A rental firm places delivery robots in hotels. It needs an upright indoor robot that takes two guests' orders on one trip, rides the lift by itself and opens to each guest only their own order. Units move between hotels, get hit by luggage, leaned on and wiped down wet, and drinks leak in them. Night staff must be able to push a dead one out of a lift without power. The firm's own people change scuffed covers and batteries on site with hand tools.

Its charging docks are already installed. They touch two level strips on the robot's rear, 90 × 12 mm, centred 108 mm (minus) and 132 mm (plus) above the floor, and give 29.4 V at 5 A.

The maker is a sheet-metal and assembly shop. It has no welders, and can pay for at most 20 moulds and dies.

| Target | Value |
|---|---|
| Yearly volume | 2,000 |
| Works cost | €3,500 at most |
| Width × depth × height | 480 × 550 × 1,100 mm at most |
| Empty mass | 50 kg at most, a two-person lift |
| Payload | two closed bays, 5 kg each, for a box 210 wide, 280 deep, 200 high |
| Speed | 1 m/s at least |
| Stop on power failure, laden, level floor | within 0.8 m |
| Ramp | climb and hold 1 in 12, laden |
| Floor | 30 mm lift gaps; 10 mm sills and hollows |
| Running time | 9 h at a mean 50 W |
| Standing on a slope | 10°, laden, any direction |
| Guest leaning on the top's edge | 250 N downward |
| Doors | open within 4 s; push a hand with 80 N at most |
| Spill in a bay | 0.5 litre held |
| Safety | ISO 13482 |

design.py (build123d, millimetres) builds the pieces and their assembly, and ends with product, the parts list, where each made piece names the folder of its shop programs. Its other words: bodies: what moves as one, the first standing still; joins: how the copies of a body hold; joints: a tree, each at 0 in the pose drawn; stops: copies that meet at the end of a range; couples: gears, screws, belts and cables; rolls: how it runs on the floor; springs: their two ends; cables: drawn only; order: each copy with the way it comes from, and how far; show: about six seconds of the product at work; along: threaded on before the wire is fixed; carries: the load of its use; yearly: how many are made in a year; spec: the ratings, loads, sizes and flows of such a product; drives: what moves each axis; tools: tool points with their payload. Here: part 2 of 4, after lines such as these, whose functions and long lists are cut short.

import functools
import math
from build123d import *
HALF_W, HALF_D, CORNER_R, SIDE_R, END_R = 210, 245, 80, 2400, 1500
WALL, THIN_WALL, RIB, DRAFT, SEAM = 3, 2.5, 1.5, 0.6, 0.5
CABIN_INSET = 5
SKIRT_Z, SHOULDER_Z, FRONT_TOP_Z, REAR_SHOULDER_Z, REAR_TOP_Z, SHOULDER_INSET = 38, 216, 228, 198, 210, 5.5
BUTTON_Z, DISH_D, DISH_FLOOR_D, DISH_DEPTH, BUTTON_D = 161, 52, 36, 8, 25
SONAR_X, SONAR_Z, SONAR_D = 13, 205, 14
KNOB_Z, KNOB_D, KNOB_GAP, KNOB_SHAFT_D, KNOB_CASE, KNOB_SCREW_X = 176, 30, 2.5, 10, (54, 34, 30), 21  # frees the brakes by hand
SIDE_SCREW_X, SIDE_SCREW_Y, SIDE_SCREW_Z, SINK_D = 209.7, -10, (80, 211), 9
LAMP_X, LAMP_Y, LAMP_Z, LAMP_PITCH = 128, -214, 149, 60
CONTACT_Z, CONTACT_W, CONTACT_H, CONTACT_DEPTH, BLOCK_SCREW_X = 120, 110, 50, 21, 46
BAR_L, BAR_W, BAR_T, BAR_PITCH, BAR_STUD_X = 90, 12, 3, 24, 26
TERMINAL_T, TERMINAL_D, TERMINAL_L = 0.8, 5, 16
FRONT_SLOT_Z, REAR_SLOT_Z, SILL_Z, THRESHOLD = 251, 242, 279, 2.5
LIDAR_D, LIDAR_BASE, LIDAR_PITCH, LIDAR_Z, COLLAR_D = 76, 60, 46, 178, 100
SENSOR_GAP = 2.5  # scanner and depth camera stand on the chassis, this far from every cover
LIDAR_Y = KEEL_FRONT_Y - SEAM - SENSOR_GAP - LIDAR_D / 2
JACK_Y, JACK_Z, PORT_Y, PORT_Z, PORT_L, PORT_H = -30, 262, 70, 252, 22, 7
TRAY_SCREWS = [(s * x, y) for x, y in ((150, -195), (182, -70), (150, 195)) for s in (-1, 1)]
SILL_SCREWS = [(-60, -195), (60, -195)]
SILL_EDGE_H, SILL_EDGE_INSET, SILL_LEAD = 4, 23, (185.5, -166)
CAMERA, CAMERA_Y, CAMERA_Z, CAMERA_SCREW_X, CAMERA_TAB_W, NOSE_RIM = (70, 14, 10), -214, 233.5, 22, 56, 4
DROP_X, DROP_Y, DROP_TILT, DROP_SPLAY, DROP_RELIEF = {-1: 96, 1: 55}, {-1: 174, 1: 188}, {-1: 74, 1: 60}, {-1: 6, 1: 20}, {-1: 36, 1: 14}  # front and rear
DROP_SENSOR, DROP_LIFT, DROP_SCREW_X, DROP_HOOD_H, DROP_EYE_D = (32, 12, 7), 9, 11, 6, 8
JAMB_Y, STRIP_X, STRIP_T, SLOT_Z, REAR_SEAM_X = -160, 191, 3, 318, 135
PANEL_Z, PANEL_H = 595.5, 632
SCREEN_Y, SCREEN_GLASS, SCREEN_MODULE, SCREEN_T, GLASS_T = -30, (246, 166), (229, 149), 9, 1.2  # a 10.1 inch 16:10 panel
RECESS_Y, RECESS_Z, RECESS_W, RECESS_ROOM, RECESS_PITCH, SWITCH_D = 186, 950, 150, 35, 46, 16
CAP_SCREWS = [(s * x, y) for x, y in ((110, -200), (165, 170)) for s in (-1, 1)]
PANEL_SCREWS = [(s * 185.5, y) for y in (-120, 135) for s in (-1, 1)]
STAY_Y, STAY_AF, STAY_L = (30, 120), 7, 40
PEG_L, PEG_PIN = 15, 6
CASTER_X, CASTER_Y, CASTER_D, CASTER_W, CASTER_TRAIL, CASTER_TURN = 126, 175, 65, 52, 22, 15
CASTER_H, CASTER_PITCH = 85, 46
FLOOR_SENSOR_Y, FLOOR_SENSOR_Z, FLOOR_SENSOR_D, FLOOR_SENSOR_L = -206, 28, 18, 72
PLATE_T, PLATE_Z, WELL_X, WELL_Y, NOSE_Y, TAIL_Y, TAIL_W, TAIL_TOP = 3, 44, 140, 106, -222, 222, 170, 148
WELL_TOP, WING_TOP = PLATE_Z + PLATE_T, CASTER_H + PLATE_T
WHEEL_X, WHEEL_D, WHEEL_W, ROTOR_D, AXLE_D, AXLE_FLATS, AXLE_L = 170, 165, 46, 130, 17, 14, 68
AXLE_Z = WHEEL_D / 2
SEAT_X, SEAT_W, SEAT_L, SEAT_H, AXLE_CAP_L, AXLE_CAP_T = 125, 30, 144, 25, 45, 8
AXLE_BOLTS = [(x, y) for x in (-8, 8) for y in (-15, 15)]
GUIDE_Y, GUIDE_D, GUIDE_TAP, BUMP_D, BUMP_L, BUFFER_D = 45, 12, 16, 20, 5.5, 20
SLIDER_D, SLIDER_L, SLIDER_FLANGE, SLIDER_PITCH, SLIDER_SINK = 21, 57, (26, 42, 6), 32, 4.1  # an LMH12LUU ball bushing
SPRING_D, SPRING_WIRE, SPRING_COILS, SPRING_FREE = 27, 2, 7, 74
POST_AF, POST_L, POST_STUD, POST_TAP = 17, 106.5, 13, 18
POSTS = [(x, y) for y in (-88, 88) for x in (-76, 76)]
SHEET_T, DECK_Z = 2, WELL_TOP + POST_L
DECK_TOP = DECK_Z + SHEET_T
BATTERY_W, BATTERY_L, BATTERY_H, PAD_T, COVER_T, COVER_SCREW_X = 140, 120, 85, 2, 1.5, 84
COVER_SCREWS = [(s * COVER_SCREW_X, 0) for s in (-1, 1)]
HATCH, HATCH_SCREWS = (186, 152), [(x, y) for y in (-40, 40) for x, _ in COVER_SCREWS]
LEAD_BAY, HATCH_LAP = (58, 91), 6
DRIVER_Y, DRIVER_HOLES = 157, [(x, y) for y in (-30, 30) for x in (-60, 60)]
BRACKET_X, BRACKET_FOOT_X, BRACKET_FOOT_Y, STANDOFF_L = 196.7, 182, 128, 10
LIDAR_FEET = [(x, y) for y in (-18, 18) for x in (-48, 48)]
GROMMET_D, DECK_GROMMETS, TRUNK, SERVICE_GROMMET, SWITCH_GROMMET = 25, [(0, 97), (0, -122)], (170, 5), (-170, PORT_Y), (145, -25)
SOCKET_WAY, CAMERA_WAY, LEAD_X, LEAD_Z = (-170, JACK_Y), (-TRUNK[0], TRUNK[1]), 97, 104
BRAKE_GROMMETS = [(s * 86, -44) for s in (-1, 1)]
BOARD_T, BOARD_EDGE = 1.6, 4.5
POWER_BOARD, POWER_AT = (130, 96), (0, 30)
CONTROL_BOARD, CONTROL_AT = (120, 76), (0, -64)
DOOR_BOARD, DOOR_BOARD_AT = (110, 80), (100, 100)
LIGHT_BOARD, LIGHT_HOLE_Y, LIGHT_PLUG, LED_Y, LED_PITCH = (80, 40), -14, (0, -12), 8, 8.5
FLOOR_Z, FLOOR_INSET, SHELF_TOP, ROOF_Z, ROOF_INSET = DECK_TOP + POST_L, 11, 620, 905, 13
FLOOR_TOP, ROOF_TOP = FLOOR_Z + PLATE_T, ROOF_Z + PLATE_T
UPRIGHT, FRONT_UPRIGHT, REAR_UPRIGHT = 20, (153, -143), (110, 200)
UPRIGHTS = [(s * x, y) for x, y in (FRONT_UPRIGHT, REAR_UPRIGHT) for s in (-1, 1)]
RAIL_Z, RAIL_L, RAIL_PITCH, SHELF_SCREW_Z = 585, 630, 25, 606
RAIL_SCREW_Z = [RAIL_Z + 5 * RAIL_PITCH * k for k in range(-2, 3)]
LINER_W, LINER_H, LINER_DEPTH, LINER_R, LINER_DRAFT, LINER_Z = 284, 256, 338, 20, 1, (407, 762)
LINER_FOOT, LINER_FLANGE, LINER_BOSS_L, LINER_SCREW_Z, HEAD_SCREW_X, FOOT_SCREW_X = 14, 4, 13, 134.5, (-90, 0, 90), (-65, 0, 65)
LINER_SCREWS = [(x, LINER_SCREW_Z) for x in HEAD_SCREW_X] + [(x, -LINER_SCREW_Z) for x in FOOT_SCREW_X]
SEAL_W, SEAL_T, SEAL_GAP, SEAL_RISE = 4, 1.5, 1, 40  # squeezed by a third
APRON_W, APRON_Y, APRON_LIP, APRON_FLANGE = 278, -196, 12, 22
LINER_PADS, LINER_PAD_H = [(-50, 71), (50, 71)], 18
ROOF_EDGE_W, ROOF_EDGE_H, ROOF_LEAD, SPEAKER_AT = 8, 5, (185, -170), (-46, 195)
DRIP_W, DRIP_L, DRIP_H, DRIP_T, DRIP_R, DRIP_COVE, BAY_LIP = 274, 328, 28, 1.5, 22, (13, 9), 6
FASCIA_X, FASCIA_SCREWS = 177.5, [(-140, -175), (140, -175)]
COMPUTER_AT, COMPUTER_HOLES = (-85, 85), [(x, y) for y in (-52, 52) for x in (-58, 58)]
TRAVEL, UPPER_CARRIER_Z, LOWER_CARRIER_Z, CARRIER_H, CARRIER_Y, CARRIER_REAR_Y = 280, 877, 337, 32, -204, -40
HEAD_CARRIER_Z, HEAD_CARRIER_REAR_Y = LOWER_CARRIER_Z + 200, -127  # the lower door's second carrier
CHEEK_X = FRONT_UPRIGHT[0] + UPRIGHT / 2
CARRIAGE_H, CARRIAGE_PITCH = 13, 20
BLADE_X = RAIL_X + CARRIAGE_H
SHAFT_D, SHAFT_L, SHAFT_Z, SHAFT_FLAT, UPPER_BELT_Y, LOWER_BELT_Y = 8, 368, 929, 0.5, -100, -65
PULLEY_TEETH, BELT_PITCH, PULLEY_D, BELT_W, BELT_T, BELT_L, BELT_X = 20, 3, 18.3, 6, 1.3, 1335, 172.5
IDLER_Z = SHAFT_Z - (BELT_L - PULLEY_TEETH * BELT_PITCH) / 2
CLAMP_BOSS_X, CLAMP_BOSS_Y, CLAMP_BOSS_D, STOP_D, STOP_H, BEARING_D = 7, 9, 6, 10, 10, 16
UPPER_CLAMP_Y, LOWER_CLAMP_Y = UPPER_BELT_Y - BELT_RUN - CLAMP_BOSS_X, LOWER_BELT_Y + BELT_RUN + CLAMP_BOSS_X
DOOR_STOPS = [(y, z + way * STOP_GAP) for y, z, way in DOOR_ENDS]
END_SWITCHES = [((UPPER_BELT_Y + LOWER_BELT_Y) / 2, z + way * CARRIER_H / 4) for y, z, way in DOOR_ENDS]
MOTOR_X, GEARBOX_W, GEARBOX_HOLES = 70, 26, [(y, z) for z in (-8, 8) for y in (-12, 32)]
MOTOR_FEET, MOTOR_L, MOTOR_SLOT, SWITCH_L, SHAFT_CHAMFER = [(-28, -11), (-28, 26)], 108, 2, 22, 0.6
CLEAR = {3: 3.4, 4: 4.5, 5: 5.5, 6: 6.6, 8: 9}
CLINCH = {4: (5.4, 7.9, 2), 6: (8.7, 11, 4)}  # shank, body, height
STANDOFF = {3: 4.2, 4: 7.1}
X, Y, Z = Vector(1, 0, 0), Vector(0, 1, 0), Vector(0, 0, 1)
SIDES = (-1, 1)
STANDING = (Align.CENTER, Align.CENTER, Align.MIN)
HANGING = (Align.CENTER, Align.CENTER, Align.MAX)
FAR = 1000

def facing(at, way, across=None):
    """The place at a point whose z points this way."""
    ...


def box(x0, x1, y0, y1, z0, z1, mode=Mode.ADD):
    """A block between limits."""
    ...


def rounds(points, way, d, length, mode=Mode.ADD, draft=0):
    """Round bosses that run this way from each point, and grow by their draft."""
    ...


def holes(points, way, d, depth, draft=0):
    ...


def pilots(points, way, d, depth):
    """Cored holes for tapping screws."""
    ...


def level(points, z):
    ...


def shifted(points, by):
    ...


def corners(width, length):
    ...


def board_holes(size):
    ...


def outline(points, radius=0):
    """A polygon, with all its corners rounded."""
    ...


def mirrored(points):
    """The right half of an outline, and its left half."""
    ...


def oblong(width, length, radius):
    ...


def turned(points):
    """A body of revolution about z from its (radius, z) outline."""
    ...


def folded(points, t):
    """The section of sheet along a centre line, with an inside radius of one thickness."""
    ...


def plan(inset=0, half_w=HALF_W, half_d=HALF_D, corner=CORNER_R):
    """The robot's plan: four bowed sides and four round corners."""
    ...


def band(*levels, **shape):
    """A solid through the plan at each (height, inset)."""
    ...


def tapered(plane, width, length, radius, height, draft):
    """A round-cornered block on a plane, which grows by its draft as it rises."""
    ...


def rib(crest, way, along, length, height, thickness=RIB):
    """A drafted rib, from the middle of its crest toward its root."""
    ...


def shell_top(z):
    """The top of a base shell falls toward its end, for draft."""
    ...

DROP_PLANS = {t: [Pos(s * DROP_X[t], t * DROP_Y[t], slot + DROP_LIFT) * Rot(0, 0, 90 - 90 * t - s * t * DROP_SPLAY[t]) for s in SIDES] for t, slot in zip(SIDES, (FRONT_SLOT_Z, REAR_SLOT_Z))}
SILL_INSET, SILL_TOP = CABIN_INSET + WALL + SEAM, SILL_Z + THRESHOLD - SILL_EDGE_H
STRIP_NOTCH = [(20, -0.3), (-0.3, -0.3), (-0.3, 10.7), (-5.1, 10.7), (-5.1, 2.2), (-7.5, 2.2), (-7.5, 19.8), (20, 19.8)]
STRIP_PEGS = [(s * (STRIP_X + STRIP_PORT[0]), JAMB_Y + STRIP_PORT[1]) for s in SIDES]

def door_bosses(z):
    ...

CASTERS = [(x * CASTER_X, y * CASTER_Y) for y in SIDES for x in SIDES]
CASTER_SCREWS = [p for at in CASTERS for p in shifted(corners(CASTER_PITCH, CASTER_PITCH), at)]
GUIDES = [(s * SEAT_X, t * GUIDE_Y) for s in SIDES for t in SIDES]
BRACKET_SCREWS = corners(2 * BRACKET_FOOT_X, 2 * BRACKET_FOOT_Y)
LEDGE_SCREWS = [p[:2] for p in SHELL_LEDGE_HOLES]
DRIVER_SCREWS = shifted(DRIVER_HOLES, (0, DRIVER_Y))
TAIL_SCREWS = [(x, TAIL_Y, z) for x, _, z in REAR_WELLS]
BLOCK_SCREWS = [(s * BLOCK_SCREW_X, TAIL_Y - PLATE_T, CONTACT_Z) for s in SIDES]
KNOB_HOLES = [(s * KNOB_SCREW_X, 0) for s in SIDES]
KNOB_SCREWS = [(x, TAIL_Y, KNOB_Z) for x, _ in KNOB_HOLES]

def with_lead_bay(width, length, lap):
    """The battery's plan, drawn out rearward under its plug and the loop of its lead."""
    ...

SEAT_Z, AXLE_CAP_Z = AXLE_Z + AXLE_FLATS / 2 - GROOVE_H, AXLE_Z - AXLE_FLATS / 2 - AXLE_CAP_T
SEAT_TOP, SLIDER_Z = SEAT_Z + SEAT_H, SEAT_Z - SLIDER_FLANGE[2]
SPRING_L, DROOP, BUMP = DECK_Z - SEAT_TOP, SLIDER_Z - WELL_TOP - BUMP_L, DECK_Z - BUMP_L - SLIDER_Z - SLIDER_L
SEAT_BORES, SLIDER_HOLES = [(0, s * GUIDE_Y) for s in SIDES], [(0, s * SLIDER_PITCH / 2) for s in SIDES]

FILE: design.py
def ring(outside, bore, length):
    with BuildPart() as tube:
        Cylinder(outside / 2, length, align=STANDING)
        Cylinder(bore / 2, length, align=STANDING, mode=Mode.SUBTRACT)
    return tube.part


def make_spring():
    return ring(SPRING_D, SPRING_D - 2 * SPRING_WIRE, SPRING_L)


BUMP_BORE = GUIDE_D - 0.5


def make_bump_stop():
    return ring(BUMP_D, BUMP_BORE, BUMP_L)


def hexagon(flats):
    with BuildSketch() as sketch:
        RegularPolygon(flats / 2, 6, major_radius=False)
    return sketch.sketch


POST_RELIEF_D, POST_RELIEF_L = 6.4, 2


def make_post():
    """M8 in the foot and an M8 stud on top, so that two stack with the deck between."""
    with BuildPart() as post:
        extrude(hexagon(POST_AF), POST_L)
        rounds([(0, 0, POST_L)], Z, POST_RELIEF_D, POST_RELIEF_L)
        rounds([(0, 0, POST_L + POST_RELIEF_L)], Z, 8, POST_STUD - POST_RELIEF_L)
        chamfer(post.edges().sort_by(Axis.Z)[-1], 0.8)
        holes([(0, 0, 0)], Z, 8, POST_TAP)
        holes([(0, 0, 0)], Z, 6.8, POST_TAP + 4)
    return post.part


PEG_AF, PEG_D, PEG_TAP = 8, 4, 8


def make_panel_peg():
    """M4 in the foot; a side panel's lower tab or an edge strip's port drops over the pin."""
    with BuildPart() as peg:
        extrude(hexagon(PEG_AF), PEG_L)
        rounds([(0, 0, PEG_L)], Z, PEG_D, PEG_PIN)
        chamfer(peg.edges().sort_by(Axis.Z)[-1], 0.8)
        holes([(0, 0, 0)], Z, 4, PEG_TAP)
        holes([(0, 0, 0)], Z, 3.3, PEG_TAP + 4)
    return peg.part


POWER_SCREWS, CONTROL_SCREWS = shifted(board_holes(POWER_BOARD), POWER_AT), shifted(board_holes(CONTROL_BOARD), CONTROL_AT)
LIDAR_SCREWS = shifted(LIDAR_FEET, (0, LIDAR_Y))


def make_deck():
    with BuildPart() as deck:
        x, y = SEAT_X + SEAT_W / 2, GUIDE_Y + 17  # a wing over the springs of each side
        extrude(outline(mirrored([(94, 116), (94, y), (x, y), (x, -y - 4), (94, -y - 12), (94, -104), (62, -140), (62, LIDAR_Y - LIDAR_BASE / 2)]), 8), SHEET_T)
        for points, d in ((POSTS, CLEAR[8]), (GUIDES, CLEAR[6]), (POWER_SCREWS + CONTROL_SCREWS, STANDOFF[3]), (LIDAR_SCREWS, CLINCH[4][0]), (DECK_GROMMETS + BRAKE_GROMMETS, GROMMET_D)):
            holes(level(points, 0), Z, d, SHEET_T)
    return deck.part


def hat(inner, height, foot, t):
    """The section of a bracket with a foot on each side."""
    x = (inner + t) / 2
    return Plane.XZ * folded(mirrored([(foot, t / 2), (x, t / 2), (x, height - t / 2)]), t)


COVER_H = BATTERY_H - PLATE_T + PAD_T + COVER_T


def make_battery_cover():
    y, top = (BATTERY_L + 1 + COVER_T) / 2, COVER_H - COVER_T / 2
    with BuildPart() as cover:
        extrude(hat(BATTERY_W + 1, COVER_H, 92, COVER_T), 55, both=True)
        extrude(Plane.YZ * folded([(-y, top - 22), (-y, top), (y, top), (y, top - 22)], COVER_T), 50, both=True)
        holes(level(COVER_SCREWS, 0), Z, CLEAR[4], COVER_T)
        holes(level(HATCH_SCREWS, 0), Z, CLINCH[4][0], COVER_T)
    return cover.part


def make_battery_hatch():
    """Carries the battery, and presses it up into its cover; the cover's two nuts locate it."""
    with BuildPart() as hatch:
        extrude(with_lead_bay(*HATCH, HATCH_LAP), SHEET_T)
        holes(level(HATCH_SCREWS, 0), Z, CLEAR[4], SHEET_T)
        holes(level(COVER_SCREWS, 0), Z, 9, SHEET_T)
    return hatch.part


CAMERA_SCREWS = [(s * CAMERA_SCREW_X, 0) for s in SIDES]


def make_scanner_bracket():
    """Carries scanner and depth camera together, so that no cover can disturb their aim against each other."""
    height, face, eye = LIDAR_Z - DECK_TOP, CAMERA_Y - LIDAR_Y, CAMERA_Z - DECK_TOP
    y, z = face + SHEET_T / 2, height - SHEET_T / 2
    with BuildPart() as bracket:
        extrude(hat(LIDAR_BASE + 10, height, 56, SHEET_T), LIDAR_BASE / 2 - 1, both=True)
        extrude(Plane.YZ * folded([(0, z), (y, z), (y, eye + CAMERA[1] / 2 - 1)], SHEET_T), CAMERA_TAB_W / 2, both=True)
        holes([(x, face, eye) for x, _ in CAMERA_SCREWS], Y, 3.2, SHEET_T)
        holes(level(LIDAR_FEET, 0), Z, CLEAR[4], SHEET_T)
        holes(level(corners(LIDAR_PITCH, LIDAR_PITCH), height), -Z, CLEAR[3], SHEET_T)
    return bracket.part


def shell_bracket(side):
    """Bridges a wheel well from wing to wing; x = 0 is its inner face, and its feet stand on z = 0."""
    y, low, high = side * SIDE_SCREW_Y, SIDE_SCREW_Z[0] - WING_TOP - 10, SIDE_SCREW_Z[1] - WING_TOP + 8
    foot, end = BRACKET_FOOT_X - BRACKET_X, BRACKET_FOOT_Y + 12
    with BuildPart() as bracket:
        extrude(Plane.YZ * outline([(-end, 5), (y - 14, 5), (y - 14, low), (y + 14, low), (y + 14, 5), (end, 5), (end, 22), (y + 40, 45),
                                    (y + 12, high), (y - 12, high), (y - 40, 45), (-end, 22)]), SHEET_T, dir=X)
        for s in SIDES:
            extrude(Plane.XZ.offset(-s * BRACKET_FOOT_Y) * folded([(foot - 9, SHEET_T / 2), (SHEET_T / 2, SHEET_T / 2), (SHEET_T / 2, 10)], SHEET_T), 12, both=True)
        holes([(foot, s * BRACKET_FOOT_Y, 0) for s in SIDES], Z, CLEAR[4], SHEET_T)
        holes([(0, y, z - WING_TOP) for z in SIDE_SCREW_Z], X, STANDOFF[4], SHEET_T)
    return bracket.part


def make_right_shell_bracket():
    return shell_bracket(1)


def make_left_shell_bracket():
    return shell_bracket(-1)


BAR_STUDS = [(x * BAR_STUD_X, y * BAR_PITCH / 2) for y in SIDES for x in SIDES]


def contact_body(wall):
    return tapered(Plane.XY, CONTACT_W - 2 * wall, CONTACT_H - 2 * wall, 8 - wall, CONTACT_DEPTH - wall, -1)


def make_contact_block():
    bosses = [(s * BLOCK_SCREW_X, 0, 0) for s in SIDES]
    with BuildPart() as block:
        add(contact_body(0))
        add(contact_body(THIN_WALL), mode=Mode.SUBTRACT)
        rounds(bosses, Z, 7, CONTACT_DEPTH - 1, draft=DRAFT)
        pilots(bosses, Z, 2.8, CONTACT_DEPTH - THIN_WALL)
        holes(level(BAR_STUDS, CONTACT_DEPTH), -Z, CLEAR[4], THIN_WALL)
    return block.part


def make_contact_bar():
    with BuildPart() as bar:
        with BuildSketch():
            SlotOverall(BAR_L, BAR_W)
        extrude(amount=BAR_T)
        holes([(s * BAR_STUD_X, 0, 0) for s in SIDES], Z, 4, BAR_T)
    return bar.part


# ---------------------------------------------------------------- cabin frame and door drives
MOTORS = [Pos(-MOTOR_X, UPPER_BELT_Y, SHAFT_Z) * Rot(0, 0, 180), Pos(MOTOR_X, LOWER_BELT_Y, SHAFT_Z)]
MOTOR_SCREWS = [tuple((at * Pos(x, y)).position)[:2] for at in MOTORS for x, y in MOTOR_FEET]
DOOR_BOARD_SCREWS, COMPUTER_SCREWS = shifted(board_holes(DOOR_BOARD), DOOR_BOARD_AT), shifted(COMPUTER_HOLES, COMPUTER_AT)
ROOF_NUTS = CAP_SCREWS + PANEL_SCREWS + MOTOR_SCREWS + COMPUTER_SCREWS
CHEEK_HEAD = (UPPER_BELT_Y - 16, LOWER_BELT_Y + 16)
FLOOR_GROMMETS = [TRUNK, SERVICE_GROMMET, CAMERA_WAY]
ROOF_GROMMETS = [*FLOOR_GROMMETS, SWITCH_GROMMET]


def make_floor_plate():
    with BuildPart() as plate:
        extrude(plan(FLOOR_INSET), PLATE_T)
        for points, d in ((POSTS, CLEAR[8]), (UPRIGHTS, CLEAR[6]), (TRAY_SCREWS, CLEAR[3]), (PANEL_SCREWS + STRIP_PEGS, CLEAR[4]), (LINER_PADS, CLINCH[6][0]),
                          (SILL_SCREWS + FASCIA_SCREWS, CLINCH[4][0]), (FLOOR_GROMMETS, GROMMET_D)):
            holes(level(points, 0), Z, d, PLATE_T)
        extrude(Pos(-200, JACK_Y) * oblong(56, 26, 4), PLATE_T, mode=Mode.SUBTRACT)  # room for the charging socket
        for end, ahead in DROP_RELIEF.items():  # and for the drop sensors and their hoods
            for at in DROP_PLANS[end]:
                extrude(at * Pos(0, (ahead - 14) / 2) * oblong(DROP_SENSOR[0] + 12, ahead + 14, 3), FLOOR_Z + DROP_LIFT, dir=-Z, mode=Mode.SUBTRACT)
    return plate.part


def make_roof_plate():
    with BuildPart() as plate:
        extrude(plan(ROOF_INSET), PLATE_T)
        for points, d in ((UPRIGHTS, CLEAR[6]), (FASCIA_SCREWS, CLEAR[4]), (DOOR_BOARD_SCREWS, STANDOFF[3]),
                          (ROOF_NUTS, CLINCH[4][0]), (ROOF_GROMMETS, GROMMET_D), (shifted([ROOF_LEAD], (-1.5, 0)), 9)):
            holes(level(points, 0), Z, d, PLATE_T)
        for s in SIDES:  # cheeks and belts pass here; the slot goes over the cheek's bearings with 3 to spare
            extrude(Pos(s * (CHEEK_X + 5.5), sum(CHEEK_HEAD) / 2) * oblong(19, CHEEK_HEAD[1] - CHEEK_HEAD[0] + 4, 1), PLATE_T, mode=Mode.SUBTRACT)
            extrude(outline([(s * (STRIP_X + x), JAMB_Y + y) for x, y in STRIP_NOTCH], 0.3), PLATE_T, mode=Mode.SUBTRACT)  # a tongue keys each edge strip
        with BuildSketch():  # the speaker sounds down through these, and out of the rear panel's vents
            with Locations(SPEAKER_AT), GridLocations(7, 1, 4, 1):
                SlotOverall(18, 4, rotation=90)
        extrude(amount=PLATE_T, mode=Mode.SUBTRACT)
    return plate.part


SHELF_X, SHELF_Y = FRONT_UPRIGHT[0] - UPRIGHT / 2, REAR_UPRIGHT[1] - UPRIGHT / 2
SHELF_SCREWS = [*[((s * (SHELF_X - SHEET_T), FRONT_UPRIGHT[1]), -s * X) for s in SIDES], *[((s * REAR_UPRIGHT[0], SHELF_Y - SHEET_T), -Y) for s in SIDES]]
STAYS = [(y, SHELF_SCREW_Z) for y in STAY_Y]


def make_shelf():
    """Its top is z = 0, and reaches forward under the whole of the upper liner's foot."""
    x, y, top, front = SHELF_X - SHEET_T / 2, SHELF_Y - SHEET_T / 2, -SHEET_T / 2, JAMB_Y + SHEET_T + SEAM
    with BuildPart() as shelf:
        extrude(Plane.XZ.offset(-front) * folded([(-x, -24), (-x, top), (x, top), (x, -24)], SHEET_T), y - 12 - front, dir=Y)
        extrude(Plane.YZ * folded([(front, top), (y, top), (y, -24)], SHEET_T), REAR_UPRIGHT[0] + 14, both=True)
        for at, way in SHELF_SCREWS:
            holes([(*at, SHELF_SCREW_Z - SHELF_TOP)], -way, CLEAR[4], SHEET_T)
        holes([(-SHELF_X, y, z - SHELF_TOP) for y, z in STAYS], X, CLEAR[4], 2 * SHELF_X)
        holes(level(LINER_PADS, 0), -Z, CLINCH[6][0], SHEET_T)
    return shelf.part


UPRIGHT_L, UPRIGHT_TAP = ROOF_Z - FLOOR_TOP, 16


def upright_section():
    with BuildSketch() as section:
        RectangleRounded(UPRIGHT, UPRIGHT, 1)
        Circle(2.5, mode=Mode.SUBTRACT)
        with GridLocations(11.5, 11.5, 2, 2):
            RectangleRounded(4.5, 4.5, 1, mode=Mode.SUBTRACT)
    return section.face()


def make_upright():
    """An extrusion with a screw port along its middle; M3 holes face +x, the shelf's M4 faces -x."""
    with BuildPart() as upright:
        extrude(upright_section(), UPRIGHT_L, dir=Z)
        holes([(0, 0, 0)], Z, 6, UPRIGHT_TAP)
        holes([(0, 0, UPRIGHT_L)], -Z, 6, UPRIGHT_TAP)
        holes([(UPRIGHT / 2, 0, z - FLOOR_TOP) for z in RAIL_SCREW_Z], -X, 3, UPRIGHT / 2)
        holes([(-UPRIGHT / 2, 0, SHELF_SCREW_Z - FLOOR_TOP)], X, 4, UPRIGHT / 2)
    return upright.part


def make_fascia():
    """Closes the front of the cabin round the two bays; tabs at top and bottom fold forward."""
    y, low, high = JAMB_Y + SHEET_T / 2, FLOOR_TOP + SHEET_T / 2, ROOF_Z - SHEET_T / 2
    tab, ear = FASCIA_SCREWS[1][0], STRIP_X - SEAM
    half = [(tab - 19, high), (tab - 19, high - 7), (FASCIA_X, high - 7), (FASCIA_X, SLOT_Z), (ear, SLOT_Z), (ear, low + 7), (tab - 19, low + 7), (tab - 19, low)]
    with BuildPart() as fascia:
        extrude(Plane.XZ.offset(-JAMB_Y) * outline(mirrored(half)), SHEET_T, dir=Y)
        for x, foot in FASCIA_SCREWS:
            extrude(Plane.YZ.offset(x) * folded([(foot - 9, low), (y, low), (y, high), (foot - 9, high)], SHEET_T), 15, both=True)
        for z in LINER_Z:
            mouth = Plane((0, JAMB_Y, z + BAY_LIP / 2), x_dir=X, z_dir=Y)  # its lip keeps the drip tray off the door, and dams what gets past the tray
            extrude(mouth * oblong(LINER_W - 2 * THIN_WALL, LINER_H - 2 * THIN_WALL - BAY_LIP, LINER_R - THIN_WALL), SHEET_T, mode=Mode.SUBTRACT)
            holes([(x, JAMB_Y, z + dz) for x, dz in LINER_SCREWS], Y, 3.9, SHEET_T)
        holes(level(FASCIA_SCREWS, FLOOR_TOP), Z, CLEAR[4], SHEET_T)
        holes(level(FASCIA_SCREWS, ROOF_Z), -Z, CLINCH[4][0], SHEET_T)
    return fascia.part


APRON_Z = LINER_Z[1] - LINER_H / 2 + THIN_WALL + BAY_LIP


def make_apron():
    """A lipped ledge at the upper bay's mouth, inside the carriers' sweep. It parts the two bays, and keeps goods from sliding out."""
    back, top, front = JAMB_Y - SHEET_T / 2, APRON_Z - SHEET_T / 2, APRON_Y + SHEET_T / 2
    with BuildPart() as apron:
        extrude(Plane.YZ * folded([(back, APRON_Z - APRON_FLANGE), (back, top), (front, top), (front, APRON_Z + APRON_LIP)], SHEET_T), APRON_W / 2, both=True)
        fillet(apron.edges().filter_by(Axis.Y).group_by(Axis.Z)[-1], 4)
        holes([(x, JAMB_Y, LINER_Z[1] - LINER_SCREW_Z) for x in FOOT_SCREW_X], -Y, 3.9, SHEET_T)
    return apron.part


BELT_YS, BEARING_SEAT = (UPPER_BELT_Y, LOWER_BELT_Y), BEARING_D - 0.01


def make_drive_cheek():
    """Carries one end of both door drives. Drawn flat: x and y here are the robot's y and z."""
    front, rear, foot, shoulder = FRONT_UPRIGHT[1] - UPRIGHT / 2, CARRIER_REAR_Y + 2, FLOOR_TOP + 10, ROOF_Z - 2
    with BuildSketch() as sketch:
        add(outline([(front, foot), (rear, foot), (rear, shoulder), (CHEEK_HEAD[1], shoulder), (CHEEK_HEAD[1], SHAFT_Z + 15),
                     (CHEEK_HEAD[0], SHAFT_Z + 15), (CHEEK_HEAD[0], shoulder), (front, shoulder)], 1.5))
        with Locations(*[(sum(BELT_YS) / 2, z) for z in (405, 505, 710, 810)]):
            RectangleRounded(54, 84, 10, mode=Mode.SUBTRACT)
        with Locations(*[(y, IDLER_Z) for y in BELT_YS]):  # belt tension
            SlotCenterToCenter(6, CLEAR[5], rotation=90, mode=Mode.SUBTRACT)
        for points, d in (([(FRONT_UPRIGHT[1], z) for z in RAIL_SCREW_Z], CLEAR[3]), ([(y, SHAFT_Z) for y in BELT_YS], BEARING_SEAT), (DOOR_STOPS, CLINCH[4][0]), (END_SWITCHES, 8)):
            with Locations(*points):
                Circle(d / 2, mode=Mode.SUBTRACT)
    with BuildPart() as cheek:
        extrude(sketch.sketch, PLATE_T)
    return cheek.part


CARRIAGE_SCREWS = shifted(corners(CARRIAGE_PITCH, CARRIAGE_PITCH), (FRONT_UPRIGHT[1], 0))


def carrier(rear, screws):
    """A U behind a door, whose blades reach back so far and take these screws."""
    x, y, knee = BLADE_X + SHEET_T / 2, CARRIER_Y + SHEET_T / 2, JAMB_Y - 4
    with BuildPart() as bow:
        extrude(folded(mirrored([(x, rear), (x, knee), (x + y - knee, y)]), SHEET_T), CARRIER_H / 2, both=True)
        holes([(-HALF_W, y, z) for y, z in screws], X, CLEAR[3], 2 * HALF_W)
        holes(door_bosses(0), Y, CLEAR[4], SHEET_T)
    return bow.part


def make_carrier():
    """Ties each door to its carriages and belt clamps."""
    return carrier(CARRIER_REAR_Y, CARRIAGE_SCREWS + [(y, s * CLAMP_BOSS_Y) for y in (UPPER_CLAMP_Y, LOWER_CLAMP_Y) for s in SIDES])


def make_head_carrier():
    """Holds the lower door's head on a second pair of carriages, so that the play of the screws lets it lean 0.1 degree at most. Its blades end short of the end switches."""
    return carrier(HEAD_CARRIER_REAR_Y, CARRIAGE_SCREWS)


CLAMP_BASE, CLAMP_H = 2.5, 11


def make_belt_clamp():
    """The belt slips in along z between two jaws: the teeth of one lie in the belt's, and the other backs it."""
    bosses = [(CLAMP_BOSS_X, s * CLAMP_BOSS_Y, CLAMP_H) for s in SIDES]
    with BuildPart() as clamp:
        extrude(Pos(3, 0) * oblong(17, 26, 2), CLAMP_BASE)
        for x in (BELT_T / 2 + 1.1, -BELT_T / 2 - 2.2):
            add(rib((x, 0, CLAMP_H), -Z, Y, 22, CLAMP_H - 1, 2.1))
        rounds([(-BELT_T / 2 - 0.9, k * BELT_PITCH, CLAMP_H) for k in range(-3, 4)], -Z, 1.7, CLAMP_H - 1, draft=DRAFT)
        rounds(bosses, -Z, CLAMP_BOSS_D - 0.1, CLAMP_H - 1, draft=DRAFT)
        pilots([(x, y, 0) for x, y, _ in bosses], Z, 2.4, CLAMP_H)
    return clamp.part


def make_motor_bracket():
    """In the motor's frame: its shaft lies along x. Slots let the gearbox find its place on the cross shaft before the screws are tightened."""
    x, foot = -(GEARBOX_W + SHEET_T) / 2, ROOF_TOP - SHAFT_Z + SHEET_T / 2
    with BuildPart() as bracket:
        extrude(Plane.XZ.offset(18) * folded([(MOTOR_FEET[0][0] - 7, foot), (x, foot), (x, 16)], SHEET_T), 56, dir=Y)
        holes([(-GEARBOX_W / 2, 0, 0)], -X, SHAFT_D + 3, SHEET_T)
        for plane, points in ((Plane.YZ.offset(x), GEARBOX_HOLES), (Plane.XY.offset(foot), MOTOR_FEET)):
            with BuildSketch(plane), Locations(*points):
                SlotCenterToCenter(MOTOR_SLOT, CLEAR[4], rotation=90)
            extrude(amount=SHEET_T / 2, both=True, mode=Mode.SUBTRACT)
    return bracket.part


PULLEY_SCREW_X, HUB_SCREW_X, SHAFT_FIT = BELT_X + 8, MOTOR_X + GEARBOX_W / 2 + 5, SHAFT_D - 0.02
SHAFT_FLATS = [(HUB_SCREW_X - 5, HUB_SCREW_X + 5), (PULLEY_SCREW_X - 4, SHAFT_L / 2)]


def make_cross_shaft():
    """Ground bar, with flats for the gearbox and one pulley. The far pulley is locked on the round once both belts are clamped, which brings them into phase."""
    with BuildPart() as shaft:
        rounds([(-SHAFT_L / 2, 0, 0)], X, SHAFT_FIT, SHAFT_L)
        chamfer(shaft.edges().filter_by(GeomType.CIRCLE), SHAFT_CHAMFER)
        for x0, x1 in SHAFT_FLATS:
            box(x0, x1, -SHAFT_D, SHAFT_D, SHAFT_D / 2 - SHAFT_FLAT, SHAFT_D, Mode.SUBTRACT)
    return shaft.part


# ---------------------------------------------------------------- boards
def board(size, screws=None):
    with BuildPart() as bare:
        extrude(oblong(*size, 2), BOARD_T)
        holes(level(screws or board_holes(size), 0), Z, 3.2, BOARD_T)
    return bare.part


def make_power_board():
    return board(POWER_BOARD)


def make_control_board():
    return board(CONTROL_BOARD)


def make_door_board():
    return board(DOOR_BOARD)

LIGHT_HOLES = [(s * LAMP_PITCH / 2, LIGHT_HOLE_Y) for s in SIDES]


def make_light_board():
    return board(LIGHT_BOARD, LIGHT_HOLES)


# ---------------------------------------------------------------- bought units
def make_hub_stator():
    """Axle, wound core and brake magnet; the wheel's middle plane is z = 0, and the flats face x."""
    with BuildPart() as stator:
        add(turned([(0, -AXLE_L), (AXLE_D / 2, -AXLE_L), (AXLE_D / 2, -30), (11, -30), (11, -23.5), (AXLE_D / 2, -23.5), (AXLE_D / 2, -10), (14, -10), (14, -2),
                    (34, -2), (34, -12), (56, -12), (56, 12), (34, 12), (34, 15.7), (23, 15.7), (23, 2), (14, 2), (14, 10), (AXLE_D / 2, 10), (AXLE_D / 2, 20), (0, 20)]))
        with PolarLocations(49, 27):
            Box(16, 3, 24, mode=Mode.SUBTRACT)
        for s in SIDES:
            box(s * AXLE_FLATS / 2, s * AXLE_D, -AXLE_D, AXLE_D, -AXLE_L, -30, Mode.SUBTRACT)
    return stator.part


def make_hub_rotor():
    r, w = ROTOR_D / 2, WHEEL_W / 2
    with BuildPart() as rotor:
        add(turned([(AXLE_D / 2 + 0.1, -w), (24, -w), (30, 3 - w), (r, 3 - w), (r, w - 3), (30, w - 3), (24, w), (0, w), (0, 21), (17.5, 21), (17.5, 10.5), (22, 10.5), (22, 16), (61, 16),
                    (61, 12), (56.6, 12), (56.6, -12), (61, -12), (61, -16), (22, -16), (22, -10.5), (17.5, -10.5), (17.5, -20), (AXLE_D / 2 + 0.1, -20)]))
        with Locations((0, 0, w - 2.5), (0, 0, 2.5 - w)), PolarLocations(r - 6, 6):  # heads of the cover screws
            Cylinder(3, 3)
    return rotor.part


def make_hub_bearing():
    return ring(35, AXLE_D + 0.04, 10)


def make_tyre():
    with BuildPart() as tyre:
        Cylinder(WHEEL_D / 2, WHEEL_W)
        fillet(tyre.edges().filter_by(GeomType.CIRCLE), 8)
        Cylinder(ROTOR_D / 2, WHEEL_W, mode=Mode.SUBTRACT)
        with Locations((0, 0, -9), (0, 0, 7)):
            add(ring(WHEEL_D + 2, WHEEL_D - 3, 2), mode=Mode.SUBTRACT)
    return tyre.part


CASTER_AXLE, CASTER_PLATE_T, CASTER_TREAD = (0, -CASTER_TRAIL, CASTER_D / 2 - CASTER_H), 5, 12


def make_caster_plate():
    with BuildPart() as plate:
        extrude(oblong(60, 60, 6), -CASTER_PLATE_T)
        rounds([(0, 0, 0)], -Z, 30, 11)
        rounds([(0, 0, 0)], -Z, 12, 36)
        holes(level(corners(CASTER_PITCH, CASTER_PITCH), 0), -Z, 5, CASTER_PLATE_T)
    return plate.part


def make_caster_body():
    w = CASTER_W / 2 - CASTER_TREAD - 0.5
    with BuildPart() as body:
        rounds([(0, 0, -11)], -Z, 2 * w - 1, 45)
        rounds([Vector(CASTER_AXLE) - X * w], X, CASTER_D - 8, 2 * w)
        holes([Vector(CASTER_AXLE) - X * w], X, 8.1, 2 * w)
        holes([(0, 0, 0)], -Z, 12.1, 37)
    return body.part


def make_twin_wheel():
    r, inner, outer = CASTER_D / 2, CASTER_W / 2 - CASTER_TREAD, CASTER_W / 2
    half = [(4, inner), (r - 2, inner), (r, inner + 2), (r, outer - 2), (r - 2, outer), (r - 7, outer), (r - 8, outer - 2), (10, outer - 2), (9, outer), (0, outer)]
    return turned(half + [(x, -z) for x, z in reversed(half)])


def make_guide():
    with BuildPart() as guide:
        Cylinder(GUIDE_D / 2, POST_L, align=STANDING)
        chamfer(guide.edges().filter_by(GeomType.CIRCLE), 0.5)
        holes([(0, 0, 0)], Z, 6, GUIDE_TAP)
        holes([(0, 0, POST_L)], -Z, 6, GUIDE_TAP)
    return guide.part


def make_ball_bushing():
    """LMH12LUU: 12 x 21 x 57, with a cut flange that stands on z = 0."""
    width, d, t = SLIDER_FLANGE
    with BuildPart() as bushing:
        Cylinder(d / 2, t, align=STANDING)
        Box(width, d, t, align=STANDING, mode=Mode.INTERSECT)
        Cylinder(SLIDER_D / 2 - 0.01, SLIDER_L, align=STANDING)
        holes([(0, 0, 0)], Z, GUIDE_D + 0.06, SLIDER_L)
        holes(level(SLIDER_HOLES, 0), Z, CLEAR[4], t)
        holes(level(SLIDER_HOLES, 0), Z, 7.5, SLIDER_SINK)
    return bushing.part


def make_panel_stay():
    with BuildPart() as stay:
        extrude(hexagon(STAY_AF), STAY_L)
        holes([(0, 0, 0)], Z, 4, STOP_H)
        holes([(0, 0, STAY_L)], -Z, 4, STOP_H)
    return stay.part


def safety_edge(inner, *levels):
    """A pressure-sensitive strip that follows the front of the cabin from jamb to jamb."""
    with BuildPart() as edge:
        add(band(*levels))
        add(band((0, inner), (FAR, inner)), mode=Mode.SUBTRACT)
        box(-FAR, FAR, JAMB_Y - SEAM, FAR, 0, FAR, Mode.SUBTRACT)
    return edge.part


def make_sill_edge():
    """Lies under the lower door's rim, and beside the way of the upper door's foot."""
    outer = SILL_INSET + 0.2
    return safety_edge(SILL_EDGE_INSET, (SILL_TOP, outer), (SILL_Z, outer), (SILL_Z + THRESHOLD, outer + 6))


def make_roof_edge():
    """Hangs where the rising upper door would carry a hand against the roof."""
    return safety_edge(ROOF_INSET + ROOF_EDGE_W, (ROOF_Z - ROOF_EDGE_H, ROOF_INSET + 1), (ROOF_Z, ROOF_INSET))


def buffer(d, height, thread, stud):
    """A rubber buffer on z = 0, with its stud below."""
    with BuildPart() as body:
        Cylinder(d / 2, height, align=STANDING)
        Cylinder(thread / 2, stud, align=HANGING)
    return body.part


def case(width, length, height, radius, screws=(), thread=4):
    """The housing of a unit, with tapped holes in its underside."""
    with BuildPart() as body:
        extrude(oblong(width, length, radius), height)
        if screws:
            holes(level(screws, 0), Z, thread, 8)
    return body.part


def keyed(sockets):
    """Keyed sockets, each given as (point on its face, way out, width)."""
    for at, way, wide in sockets.values():
        mouth = outline([(-wide / 2, -4.5), (wide / 2, -4.5), (wide / 2, 2.5), (wide / 2 - 2, 4.5), (-wide / 2, 4.5)])
        extrude(Plane(at, x_dir=Y if way.X else X, z_dir=way) * mouth, SOCKET_DEPTH, dir=-way, mode=Mode.SUBTRACT)


def finned(size, radius, screws, sockets):
    """A housing with cooling fins on top."""
    width, length, height = size
    with BuildPart() as unit:
        add(case(*size, radius, screws))
        with Locations((0, 0, height)), GridLocations(8, 1, int(width / 8) - 1, 1):
            Box(5, length, 6, align=HANGING, mode=Mode.SUBTRACT)
        keyed(sockets)
    return unit.part


DRIVER, COMPUTER, SOCKET_DEPTH = (150, 90, 32), (130, 90, 30), 8
DRIVER_SOCKETS = {"supply": ((48, -29, DRIVER[2]), Z, 17), "can": ((-48, -29, DRIVER[2]), Z, 11), **{s: ((s * DRIVER[0] / 2, -15, 16), s * X, 22) for s in SIDES}}
COMPUTER_SOCKETS = {"supply": ((COMPUTER[0] / 2, 15, 15), X, 17), "screen": ((30, -COMPUTER[1] / 2, 15), -Y, 16), "camera": ((-45, -COMPUTER[1] / 2, 15), -Y, 13),
                    "speaker": ((SPEAKER_AT[0] - COMPUTER_AT[0], COMPUTER[1] / 2, 11), Y, 8), "service": ((-COMPUTER[0] / 2, PORT_Y - COMPUTER_AT[1], 15), -X, 13),
                    **{k: ((-COMPUTER[0] / 2, y, 17), -X, 7) for k, y in enumerate((-37, -28, 35))}}
BATTERY_SOCKETS = {"lead": ((45, BATTERY_L / 2, 18), Y, 17)}


def make_battery():
    with BuildPart() as battery:
        add(case(BATTERY_W, BATTERY_L, BATTERY_H, 6))
        keyed(BATTERY_SOCKETS)
    return battery.part


def make_wheel_driver():
    return finned(DRIVER, 3, DRIVER_HOLES, DRIVER_SOCKETS)


def make_computer():
    with BuildPart() as computer:
        add(finned(COMPUTER, 4, (), COMPUTER_SOCKETS))
        extrude(oblong(COMPUTER[0], COMPUTER[1] + 28, 4), SHEET_T)
        holes(level(COMPUTER_HOLES, 0), Z, CLEAR[4], SHEET_T)
    return computer.part


def make_scanner():
    """Its beam lies in the groove round its head, above the depth camera."""
    top, r = FRONT_SLOT_Z - LIDAR_Z - SENSOR_GAP, LIDAR_D / 2
    with BuildPart() as scanner:
        add(case(LIDAR_BASE, LIDAR_BASE, 40, 5, corners(LIDAR_PITCH, LIDAR_PITCH), 3))
        add(turned([(0, 40), (r, 40), (r, top - 9), (r - 2, top - 8), (r - 2, top - 2.5), (r, top - 2), (r, top - 1), (r - 1, top), (0, top)]))
    return scanner.part


def make_sonar():
    r = SONAR_D / 2
    return turned([(0, 0.5), (r - 2, 0.5), (r - 2, 0), (r, 0), (r, 12), (r + 1.5, 12), (r + 1.5, 18), (0, 18)])


def make_power_button():
    r = BUTTON_D / 2
    return turned([(0, -28), (r - 2, -28), (r - 2, -14), (r, -14), (r, 0), (r + 2.5, 0), (r + 2.5, 1), (r + 0.5, 2.5), (r - 3, 2.5), (r - 3, 1.5), (r - 4, 1.5), (r - 4, 3), (0, 3)])


def make_stop_button():
    r = SWITCH_D / 2
    return turned([(0, -28), (r - 0.5, -28), (r - 0.5, -12), (r, -12), (r, 0), (11, 0), (11, 3), (7, 4), (7, 11), (15, 12), (15, 17), (11, 20), (0, 21)])


def make_release_button():
    r = SWITCH_D / 2
    return turned([(0, -26), (r - 0.5, -26), (r - 0.5, -12), (r, -12), (r, 0), (9.5, 0), (9, 2), (6, 2), (6, 3), (0, 3)])


def make_release_case():
    """Its face is z = 0. Inside, a cam draws the brakes' two pull cables over centre, and opens a switch."""
    with BuildPart() as body:
        add(case(*KNOB_CASE, 4, KNOB_HOLES))
        holes([(0, 0, 0)], Z, KNOB_SHAFT_D + 0.1, 16)
    return body.part


def make_release_knob():
    """A sunk finger bar, which ends inside the rear shell's skin."""
    r, end = KNOB_D / 2, TAIL_Y - PLATE_T - HALF_D + 1
    with BuildPart() as knob:
        add(turned([(0, 15), (KNOB_SHAFT_D / 2, 15), (KNOB_SHAFT_D / 2, -8), (r, -8), (r, end), (r - 2, end), (r - 2, -11), (0, -11)]))
        box(-2, 2, 1 - r, r - 1, end, -10)
    return knob.part


def make_socket():
    return turned([(0, -13), (3.25, -13), (3.25, -8), (4, -8), (4, 0), (5, 0), (5, 2), (2.8, 2), (2.8, -6), (0, -6)])


def make_service_port():
    """A barbed arm at each end catches behind the wall."""
    end = PORT_L / 2 - 0.1
    with BuildPart() as port:
        extrude(oblong(2 * end, PORT_H - 0.2, 3), -16)
        for s in SIDES:
            extrude(Plane.XZ * outline([(s * x, z) for x, z in ((end - 0.9, -8), (end + 0.6, -4.3), (end + 0.6, -3.8), (end - 0.9, -3.8))]), 1.2, both=True)
            box(s * (end - 2.2), s * (end - 1), -PORT_H, PORT_H, -13, 0, Mode.SUBTRACT)
            box(s * (end - 2.2), s * end, -PORT_H, PORT_H, -0.8, 0, Mode.SUBTRACT)
        extrude(oblong(PORT_L + 3, PORT_H + 2, 4), 1)
        box(-6, 6, -2.2, 2.2, -8, 1, Mode.SUBTRACT)
    return port.part


def make_screen():
    with BuildPart() as screen:
        extrude(oblong(*SCREEN_GLASS, 8), -GLASS_T)
        extrude(oblong(*SCREEN_MODULE, 1), -SCREEN_T)
    return screen.part


def make_depth_camera():
    """Its back is z = 0; two lenses and a projector look along z."""
    with BuildPart() as camera:
        add(case(*CAMERA, 3, CAMERA_SCREWS, 3))
        holes([(x, 0, CAMERA[2]) for x in (-25, 0, 25)], -Z, 7, 0.5)
    return camera.part


def make_speaker():
    return turned([(0, -3), (13, -3), (15, 0), (18, 0), (18, -3), (10, -8), (10, -14), (0, -14)])


def make_ring_terminal():
    """Its barrel lies toward +x."""
    with BuildPart() as terminal:
        add(ring(8, 4.3, TERMINAL_T))
        box(3, 8, -2, 2, 0, TERMINAL_T)
        rounds([(7, 0, TERMINAL_D / 2)], X, TERMINAL_D, TERMINAL_L - 7)
    return terminal.part


def cable_holder(bore, height):
    """An open ring on a stem; the cable runs along y."""
    with BuildPart() as holder:
        extrude(oblong(14, 14, 2), 1.5)
        box(-1.5, 1.5, -4, 4, 0, height)
        rounds([(0, -4, height)], Y, bore + 3, 8)
        holes([(0, -4, height)], Y, bore, 8)
        box(-2, 2, -4, 4, height, height + bore, Mode.SUBTRACT)
    return holder.part


def make_hole_plug():
    return turned([(0, 0), (5.78, 0), (5.69, -5), (4.5, -5), (4.5, -1.5), (0, -1.5)])


def grommet(t):
    r = GROMMET_D / 2
    return turned([(r - 3.5, -3), (r - 1, -3), (r + 1, -0.5), (r + 1, 0), (r, 0), (r, t), (r + 3, t), (r + 3, t + 2), (r - 3.5, t + 2)])


def make_rail():
    """MGN12: 12 x 8, holes for M3 at 25. It lies along y on z = 0."""
    with BuildPart() as rail:
        Box(12, RAIL_L, 8, align=STANDING)
        for s in SIDES:
            box(s * 5, s * 6, -RAIL_L, RAIL_L, 4.5, 6.5, Mode.SUBTRACT)
        places = [(0, k * RAIL_PITCH) for k in range(-12, 13)]
        holes(level(places, 0), Z, 3.5, 8)
        holes(level(places, 3.5), Z, 6, 5)
    return rail.part


def make_carriage():
    """MGN12H: 27 x 45.4, 13 over the rail's foot, M3 at 20 x 20."""
    with BuildPart() as carriage:
        box(-13.5, 13.5, -22.7, 22.7, 3, CARRIAGE_H)
        box(-6.03, 6.03, -30, 30, 0, 8.5, Mode.SUBTRACT)
        for s in SIDES:
            box(s * 5.03, s * 7, -22.7, 22.7, 4.53, 6.47)
        holes(level(corners(CARRIAGE_PITCH, CARRIAGE_PITCH), CARRIAGE_H), -Z, 3, 3.5)
    return carriage.part


def belt_wheel(bore):
    """HTD 3M, 20 teeth, with flanges; the belt's middle is z = 0."""
    with BuildPart() as wheel:
        Cylinder(PULLEY_D / 2, BELT_W + 1)
        with PolarLocations(PULLEY_D / 2 - 0.3, PULLEY_TEETH):
            Cylinder(0.9, BELT_W + 1, mode=Mode.SUBTRACT)
        with Locations((0, 0, -4), (0, 0, 4)):
            Cylinder(11.5, 1)
        Cylinder(bore / 2, 20, mode=Mode.SUBTRACT)
    return wheel.part


def make_pulley():
    with BuildPart() as pulley:
        add(belt_wheel(SHAFT_D))
        with Locations((0, 0, -5.5)):
            add(ring(10.6, SHAFT_D, 1))
        with Locations((0, 0, 4.5)):
            add(ring(16, SHAFT_D, 7))
        holes([(0, 0, PULLEY_SCREW_X - BELT_X)], X, 4, 10)
    return pulley.part


def make_idler():
    return belt_wheel(8.1)


def make_idler_hub():
    return turned([(2.6, -6.5), (5, -6.5), (5, -4.6), (4, -4.6), (4, 4.6), (5, 4.6), (5, 5.5), (2.6, 5.5)])


def make_belt():
    """The upper pulley is at the origin and the idler toward -x."""
    span = SHAFT_Z - IDLER_Z
    with BuildPart() as belt:  # its back, without the teeth
        with BuildSketch():
            with Locations((-span / 2, 0)):
                SlotCenterToCenter(span, PULLEY_D + 2 * BELT_T)
                SlotCenterToCenter(span, PULLEY_D, mode=Mode.SUBTRACT)
        extrude(amount=BELT_W / 2, both=True)
    return belt.part


def make_bearing_outer():
    """F688: 8 x 16 x 5, with a flange of 18 x 1 that stands on z = 0."""
    return turned([(5.35, -4), (BEARING_D / 2, -4), (BEARING_D / 2, 0), (9, 0), (9, 1), (6.5, 1), (6.5, 0.7), (5.35, 0.7)])


def make_bearing_inner():
    return turned([(SHAFT_D / 2, -4), (5.3, -4), (5.3, 1), (SHAFT_D / 2, 1)])


def make_door_motor():
    w = GEARBOX_W / 2
    with BuildPart() as motor:
        extrude(Plane.YZ * Pos(11, 0) * oblong(56, 38, 4), w, both=True)
        rounds([(0, 39, 2)], Y, 31, 57)
        rounds([(0, MOTOR_L, 2)], -Y, 28, 12)
        holes([(-w, 0, 0)], X, 12.1, GEARBOX_W)
        holes([(-w, y, z) for y, z in GEARBOX_HOLES], X, 4, 8)
    return motor.part


def make_door_motor_output():
    w = GEARBOX_W / 2
    with BuildPart() as output:
        rounds([(0.5 - w, 0, 0)], X, 12, GEARBOX_W)
        rounds([(w + 0.2, 0, 0)], X, 16, 9)
        holes([(-w, 0, 0)], X, SHAFT_D, 40)
        holes([(HUB_SCREW_X - MOTOR_X, 0, 0)], Z, 4, 10)
    return output.part


def barrel(d, length):
    """A threaded sensor, its face on z = 0."""
    with BuildPart() as body:
        Cylinder(d / 2, length, align=STANDING)
    return body.part


# ---------------------------------------------------------------- standard parts
def screw(d, length, head, socket=None, point=None):
    """A screw from the (radius, height) outline of its head."""
    tip = [(0.1 * d, -length), (d / 2, point - length)] if point else [(0.39 * d, -length), (d / 2, 0.11 * d - length)]
    with BuildPart() as body:
        add(turned([(0, -length), *tip, (d / 2, 0), *head, (0, head[-1][1])]))
        top = Plane.XY.offset(head[-1][1])
        if socket:
            extrude(top * hexagon(socket), -0.55 * head[-1][1], mode=Mode.SUBTRACT)
        else:
            with Locations(top), PolarLocations(0, 2, angular_range=180):
                Box(0.9 * d, 0.2 * d, 0.4 * d, align=HANGING, mode=Mode.SUBTRACT)
    return body.part


@functools.cache
def cap_screw(d, length):
    r, key = {3: (2.75, 2.5), 4: (3.5, 3), 5: (4.25, 4), 6: (5, 5)}[d]
    return screw(d, length, [(r, 0), (r, 0.9 * d), (0.9 * r, d)], key)


@functools.cache
def button_screw(d, length):
    r, key = {3: (2.85, 2), 4: (3.8, 2.5), 5: (4.75, 3), 6: (5.25, 4), 8: (7, 5)}[d]
    h = 0.55 * d
    return screw(d, length, [(r, 0), (r, 0.15 * h), (0.9 * r, 0.4 * h), (0.68 * r, 0.75 * h), (0.43 * r, h)], key)


@functools.cache
def tapping_screw(d, length):
    r, h = {2.9: (2.75, 2.4), 3.5: (3.3, 2.9), 4.2: (4, 3.5)}[d]
    return screw(d, length, [(r, 0), (r, 0.55 * h), (0.62 * r, h)], point=0.8 * d)


def make_side_screw():
    """Countersunk; the top of its head is z = 0."""
    with BuildPart() as body:
        add(turned([(0, -10), (1.6, -10), (2, -9.6), (2, 2 - SINK_D / 2), (SINK_D / 2, 0), (0, 0)]))
        extrude(hexagon(2.5), -1.5, mode=Mode.SUBTRACT)
    return body.part


def make_set_screw():
    with BuildPart() as body:
        add(turned([(0, -4), (1.55, -4), (2, -3.5), (2, 0), (0, 0)]))
        extrude(hexagon(2), -1.6, mode=Mode.SUBTRACT)
    return body.part


@functools.cache
def nut(d, flats, height, collar=0):
    r, edge = flats / 2, 0.15 * height
    with BuildPart() as body:
        add(turned([(d / 2, 0), (r - 0.1, 0), (1.2 * r, edge), (1.2 * r, height - edge), (r - 0.1, height), (d / 2, height)]))
        extrude(hexagon(flats), height, mode=Mode.INTERSECT)
        if collar:
            add(turned([(d / 2, height), (r - 0.5, height), (0.8 * r, height + collar), (d / 2, height + collar)]))
    return body.part


@functools.cache
def clinch_nut(d):
    shank, body, height = CLINCH[d]
    return turned([(d / 2, -0.9), (shank / 2, -0.9), (shank / 2, 0), (body / 2, 0), (body / 2, height), (d / 2, height)])


def stud(length):
    return turned([(0, 0), (2, 0), (2, length - 0.5), (1.55, length), (0, length)])


# ---------------------------------------------------------------- where the copies stand
def on(points, z, way=Z):
    return [facing((x, y, z), way, X) for x, y in points]


def along(points, way):
    return [facing(p, way) for p in points]


def sideways(x, points, out=1, across=Y):
    """On both sides of the robot at each (y, z), facing out or in."""
    return [facing((s * x, y, z), s * out * X, across) for s in SIDES for y, z in points]


def within(places, inner):
    return [outer * at for outer in places for at in inner]


HERE, ABOUT_FACE = Location(), Rot(0, 0, 180)
SHELLS = [HERE, ABOUT_FACE]
SWIVELS = [Pos(x, y, CASTER_H) * Rot(0, 0, -CASTER_TURN if (x, y) == CASTERS[0] else 0) for x, y in CASTERS]
HUBS = sideways(WHEEL_X, [(0, AXLE_Z)], across=Z)
AXLE_SEATS = [(s * SEAT_X, 0) for s in SIDES]
SLIDERS = on(GUIDES, SLIDER_Z)
COLLAR = shell_top(FRONT_TOP_Z - 0.1).location * Pos(0, LIDAR_Y)
CONTACT = facing((0, TAIL_Y, CONTACT_Z), Y, X)
TERMINALS = [facing((s * BAR_STUD_X, TAIL_Y + CONTACT_DEPTH - THIN_WALL - 3.2, CONTACT_Z + s * BAR_PITCH / 2), -Y, -s * X) for s in SIDES]
KNOB = facing((0, TAIL_Y - PLATE_T, KNOB_Z), -Y, X)
DEPTH_CAMERA = facing((0, CAMERA_Y, CAMERA_Z), -Y, X)
BOARD_Z, DOOR_BOARD_Z = DECK_Z + STANDOFF_L, ROOF_Z + STANDOFF_L
LAMPS = within(SHELLS, [facing((s * LAMP_X, LAMP_Y + BOARD_T, LAMP_Z - LIGHT_HOLE_Y), -Y, X) for s in SIDES])
LINERS = [facing((0, JAMB_Y + SHEET_T + SEAL_GAP, z), Y, -X) for z in LINER_Z]
BAY_FLOORS = [Pos(0, JAMB_Y + SHEET_T + SEAL_GAP, z - LINER_H / 2 + THIN_WALL) * Rot(LINER_DRAFT, 0, 0) for z in LINER_Z]
PANELS = [Pos(0, 0, PANEL_Z) * Rot(0, turn, 0) for turn in (180, 0)]
CARRIER_ZS = (UPPER_CARRIER_Z, LOWER_CARRIER_Z)
CARRIAGE_ZS = (*CARRIER_ZS, HEAD_CARRIER_Z)
SHAFT_ENDS, IDLERS = [(y, SHAFT_Z) for y in BELT_YS], [(y, IDLER_Z) for y in BELT_YS]
PULLEYS = sideways(BELT_X, SHAFT_ENDS, across=Z)
DISH_FLOOR = Vector(0, DISH_DEPTH - HALF_D, BUTTON_Z)
SOCKET = Vector(CABIN_INSET + 0.3 - HALF_W, JACK_Y, JACK_Z)
PORT = Vector(CABIN_INSET + 0.9 - HALF_W, PORT_Y, PORT_Z)
SWITCH_FACE_X = BLADE_X - 1.2
ANTENNAS = [(-172, y) for y in (-10, 55, 120)]

AT = {
    "Bottom plate": [HERE],
    "Plate nut M4": on(COVER_SCREWS, PLATE_Z, -Z) + on(BRACKET_SCREWS, CASTER_H, -Z) + on(LEDGE_SCREWS, WING_TOP) + along([Vector(p) - Y * PLATE_T for p in TAIL_SCREWS], -Y),
    "Caster plate": on(CASTERS, CASTER_H),
    "Caster body": SWIVELS,
    "Twin wheel": within(SWIVELS, along([CASTER_AXLE], X)),
    "Caster screw": on(CASTER_SCREWS, WING_TOP),
    "Floor sensor": on([(0, FLOOR_SENSOR_Y)], FLOOR_SENSOR_Z),
    "Floor sensor nut": on([(0, FLOOR_SENSOR_Y)], CASTER_H, -Z) + on([(0, FLOOR_SENSOR_Y)], WING_TOP),
    "Guide": on(GUIDES, WELL_TOP),
    "Guide screw": on(GUIDES, PLATE_Z, -Z) + on(GUIDES, DECK_TOP),
    "Bump stop": on(GUIDES, WELL_TOP) + on(GUIDES, DECK_Z - BUMP_L),
    "Axle seat": on(AXLE_SEATS, SEAT_Z),
    "Ball bushing": SLIDERS,
    "Bushing screw": within(SLIDERS, on(SLIDER_HOLES, SLIDER_SINK, -Z)),
    "Axle cap": on(AXLE_SEATS, AXLE_CAP_Z),
    "Axle bolt": within(on(AXLE_SEATS, SEAT_TOP), on(AXLE_BOLTS, 0)),
    "Hub stator": HUBS,
    "Hub rotor": HUBS,
    "Hub bearing": within(HUBS, [Pos(0, 0, -20), Pos(0, 0, 10)]),
    "Tyre": HUBS,
    "Spring": on(GUIDES, SEAT_TOP),
    "Contact block": [CONTACT],
    "Contact bar": within([CONTACT], on([(0, s * BAR_PITCH / 2) for s in SIDES], CONTACT_DEPTH)),
    "Contact stud": within([CONTACT], on(BAR_STUDS, CONTACT_DEPTH + BAR_T, -Z)),
    "Contact nut": within([CONTACT], on(BAR_STUDS, CONTACT_DEPTH - THIN_WALL, -Z)),
    "Ring terminal": TERMINALS,
    "Terminal nut": within(TERMINALS, [Pos(0, 0, TERMINAL_T)]),
    "Contact block screw": along(BLOCK_SCREWS, -Y),
    "Release case": [KNOB],
    "Release knob": [KNOB],
    "Release case screw": along(KNOB_SCREWS, Y),
    "Wheel driver": on([(0, DRIVER_Y)], WING_TOP),
    "Driver screw": on(DRIVER_SCREWS, CASTER_H, -Z),
    "Lead clip": on([(s * LEAD_X, WELL_Y + 11) for s in SIDES], WING_TOP),
    "Battery": [Pos(0, 0, PLATE_Z)],
    "Battery pad": [Pos(0, 0, PLATE_Z + BATTERY_H)],
    "Battery cover": [Pos(0, 0, WELL_TOP)],
    "Cover nut": on(HATCH_SCREWS, WELL_TOP + COVER_T),
    "Cover screw": on(COVER_SCREWS, WELL_TOP + COVER_T),
    "Battery hatch": [Pos(0, 0, PLATE_Z - SHEET_T)],
    "Hatch screw": on(HATCH_SCREWS, PLATE_Z - SHEET_T, -Z),
    "Post": on(POSTS, WELL_TOP) + on(POSTS, DECK_TOP),
    "Post screw": on(POSTS, PLATE_Z, -Z),
    "Post nut": on(POSTS, FLOOR_TOP),
    "Deck": [Pos(0, 0, DECK_Z)],
    "Deck nut": on(LIDAR_SCREWS, DECK_Z, -Z),
    "Deck grommet": on(DECK_GROMMETS + BRAKE_GROMMETS, DECK_Z),
    "Board standoff": on(POWER_SCREWS + CONTROL_SCREWS, DECK_Z) + on(DOOR_BOARD_SCREWS, ROOF_Z),
    "Power board": on([POWER_AT], BOARD_Z),
    "Control board": on([CONTROL_AT], BOARD_Z),
    "Door board": on([DOOR_BOARD_AT], DOOR_BOARD_Z),
    "Board screw": on(POWER_SCREWS + CONTROL_SCREWS, BOARD_Z + BOARD_T) + on(DOOR_BOARD_SCREWS, DOOR_BOARD_Z + BOARD_T),
    "Scanner bracket": on([(0, LIDAR_Y)], DECK_TOP),
    "Scanner": on([(0, LIDAR_Y)], LIDAR_Z),
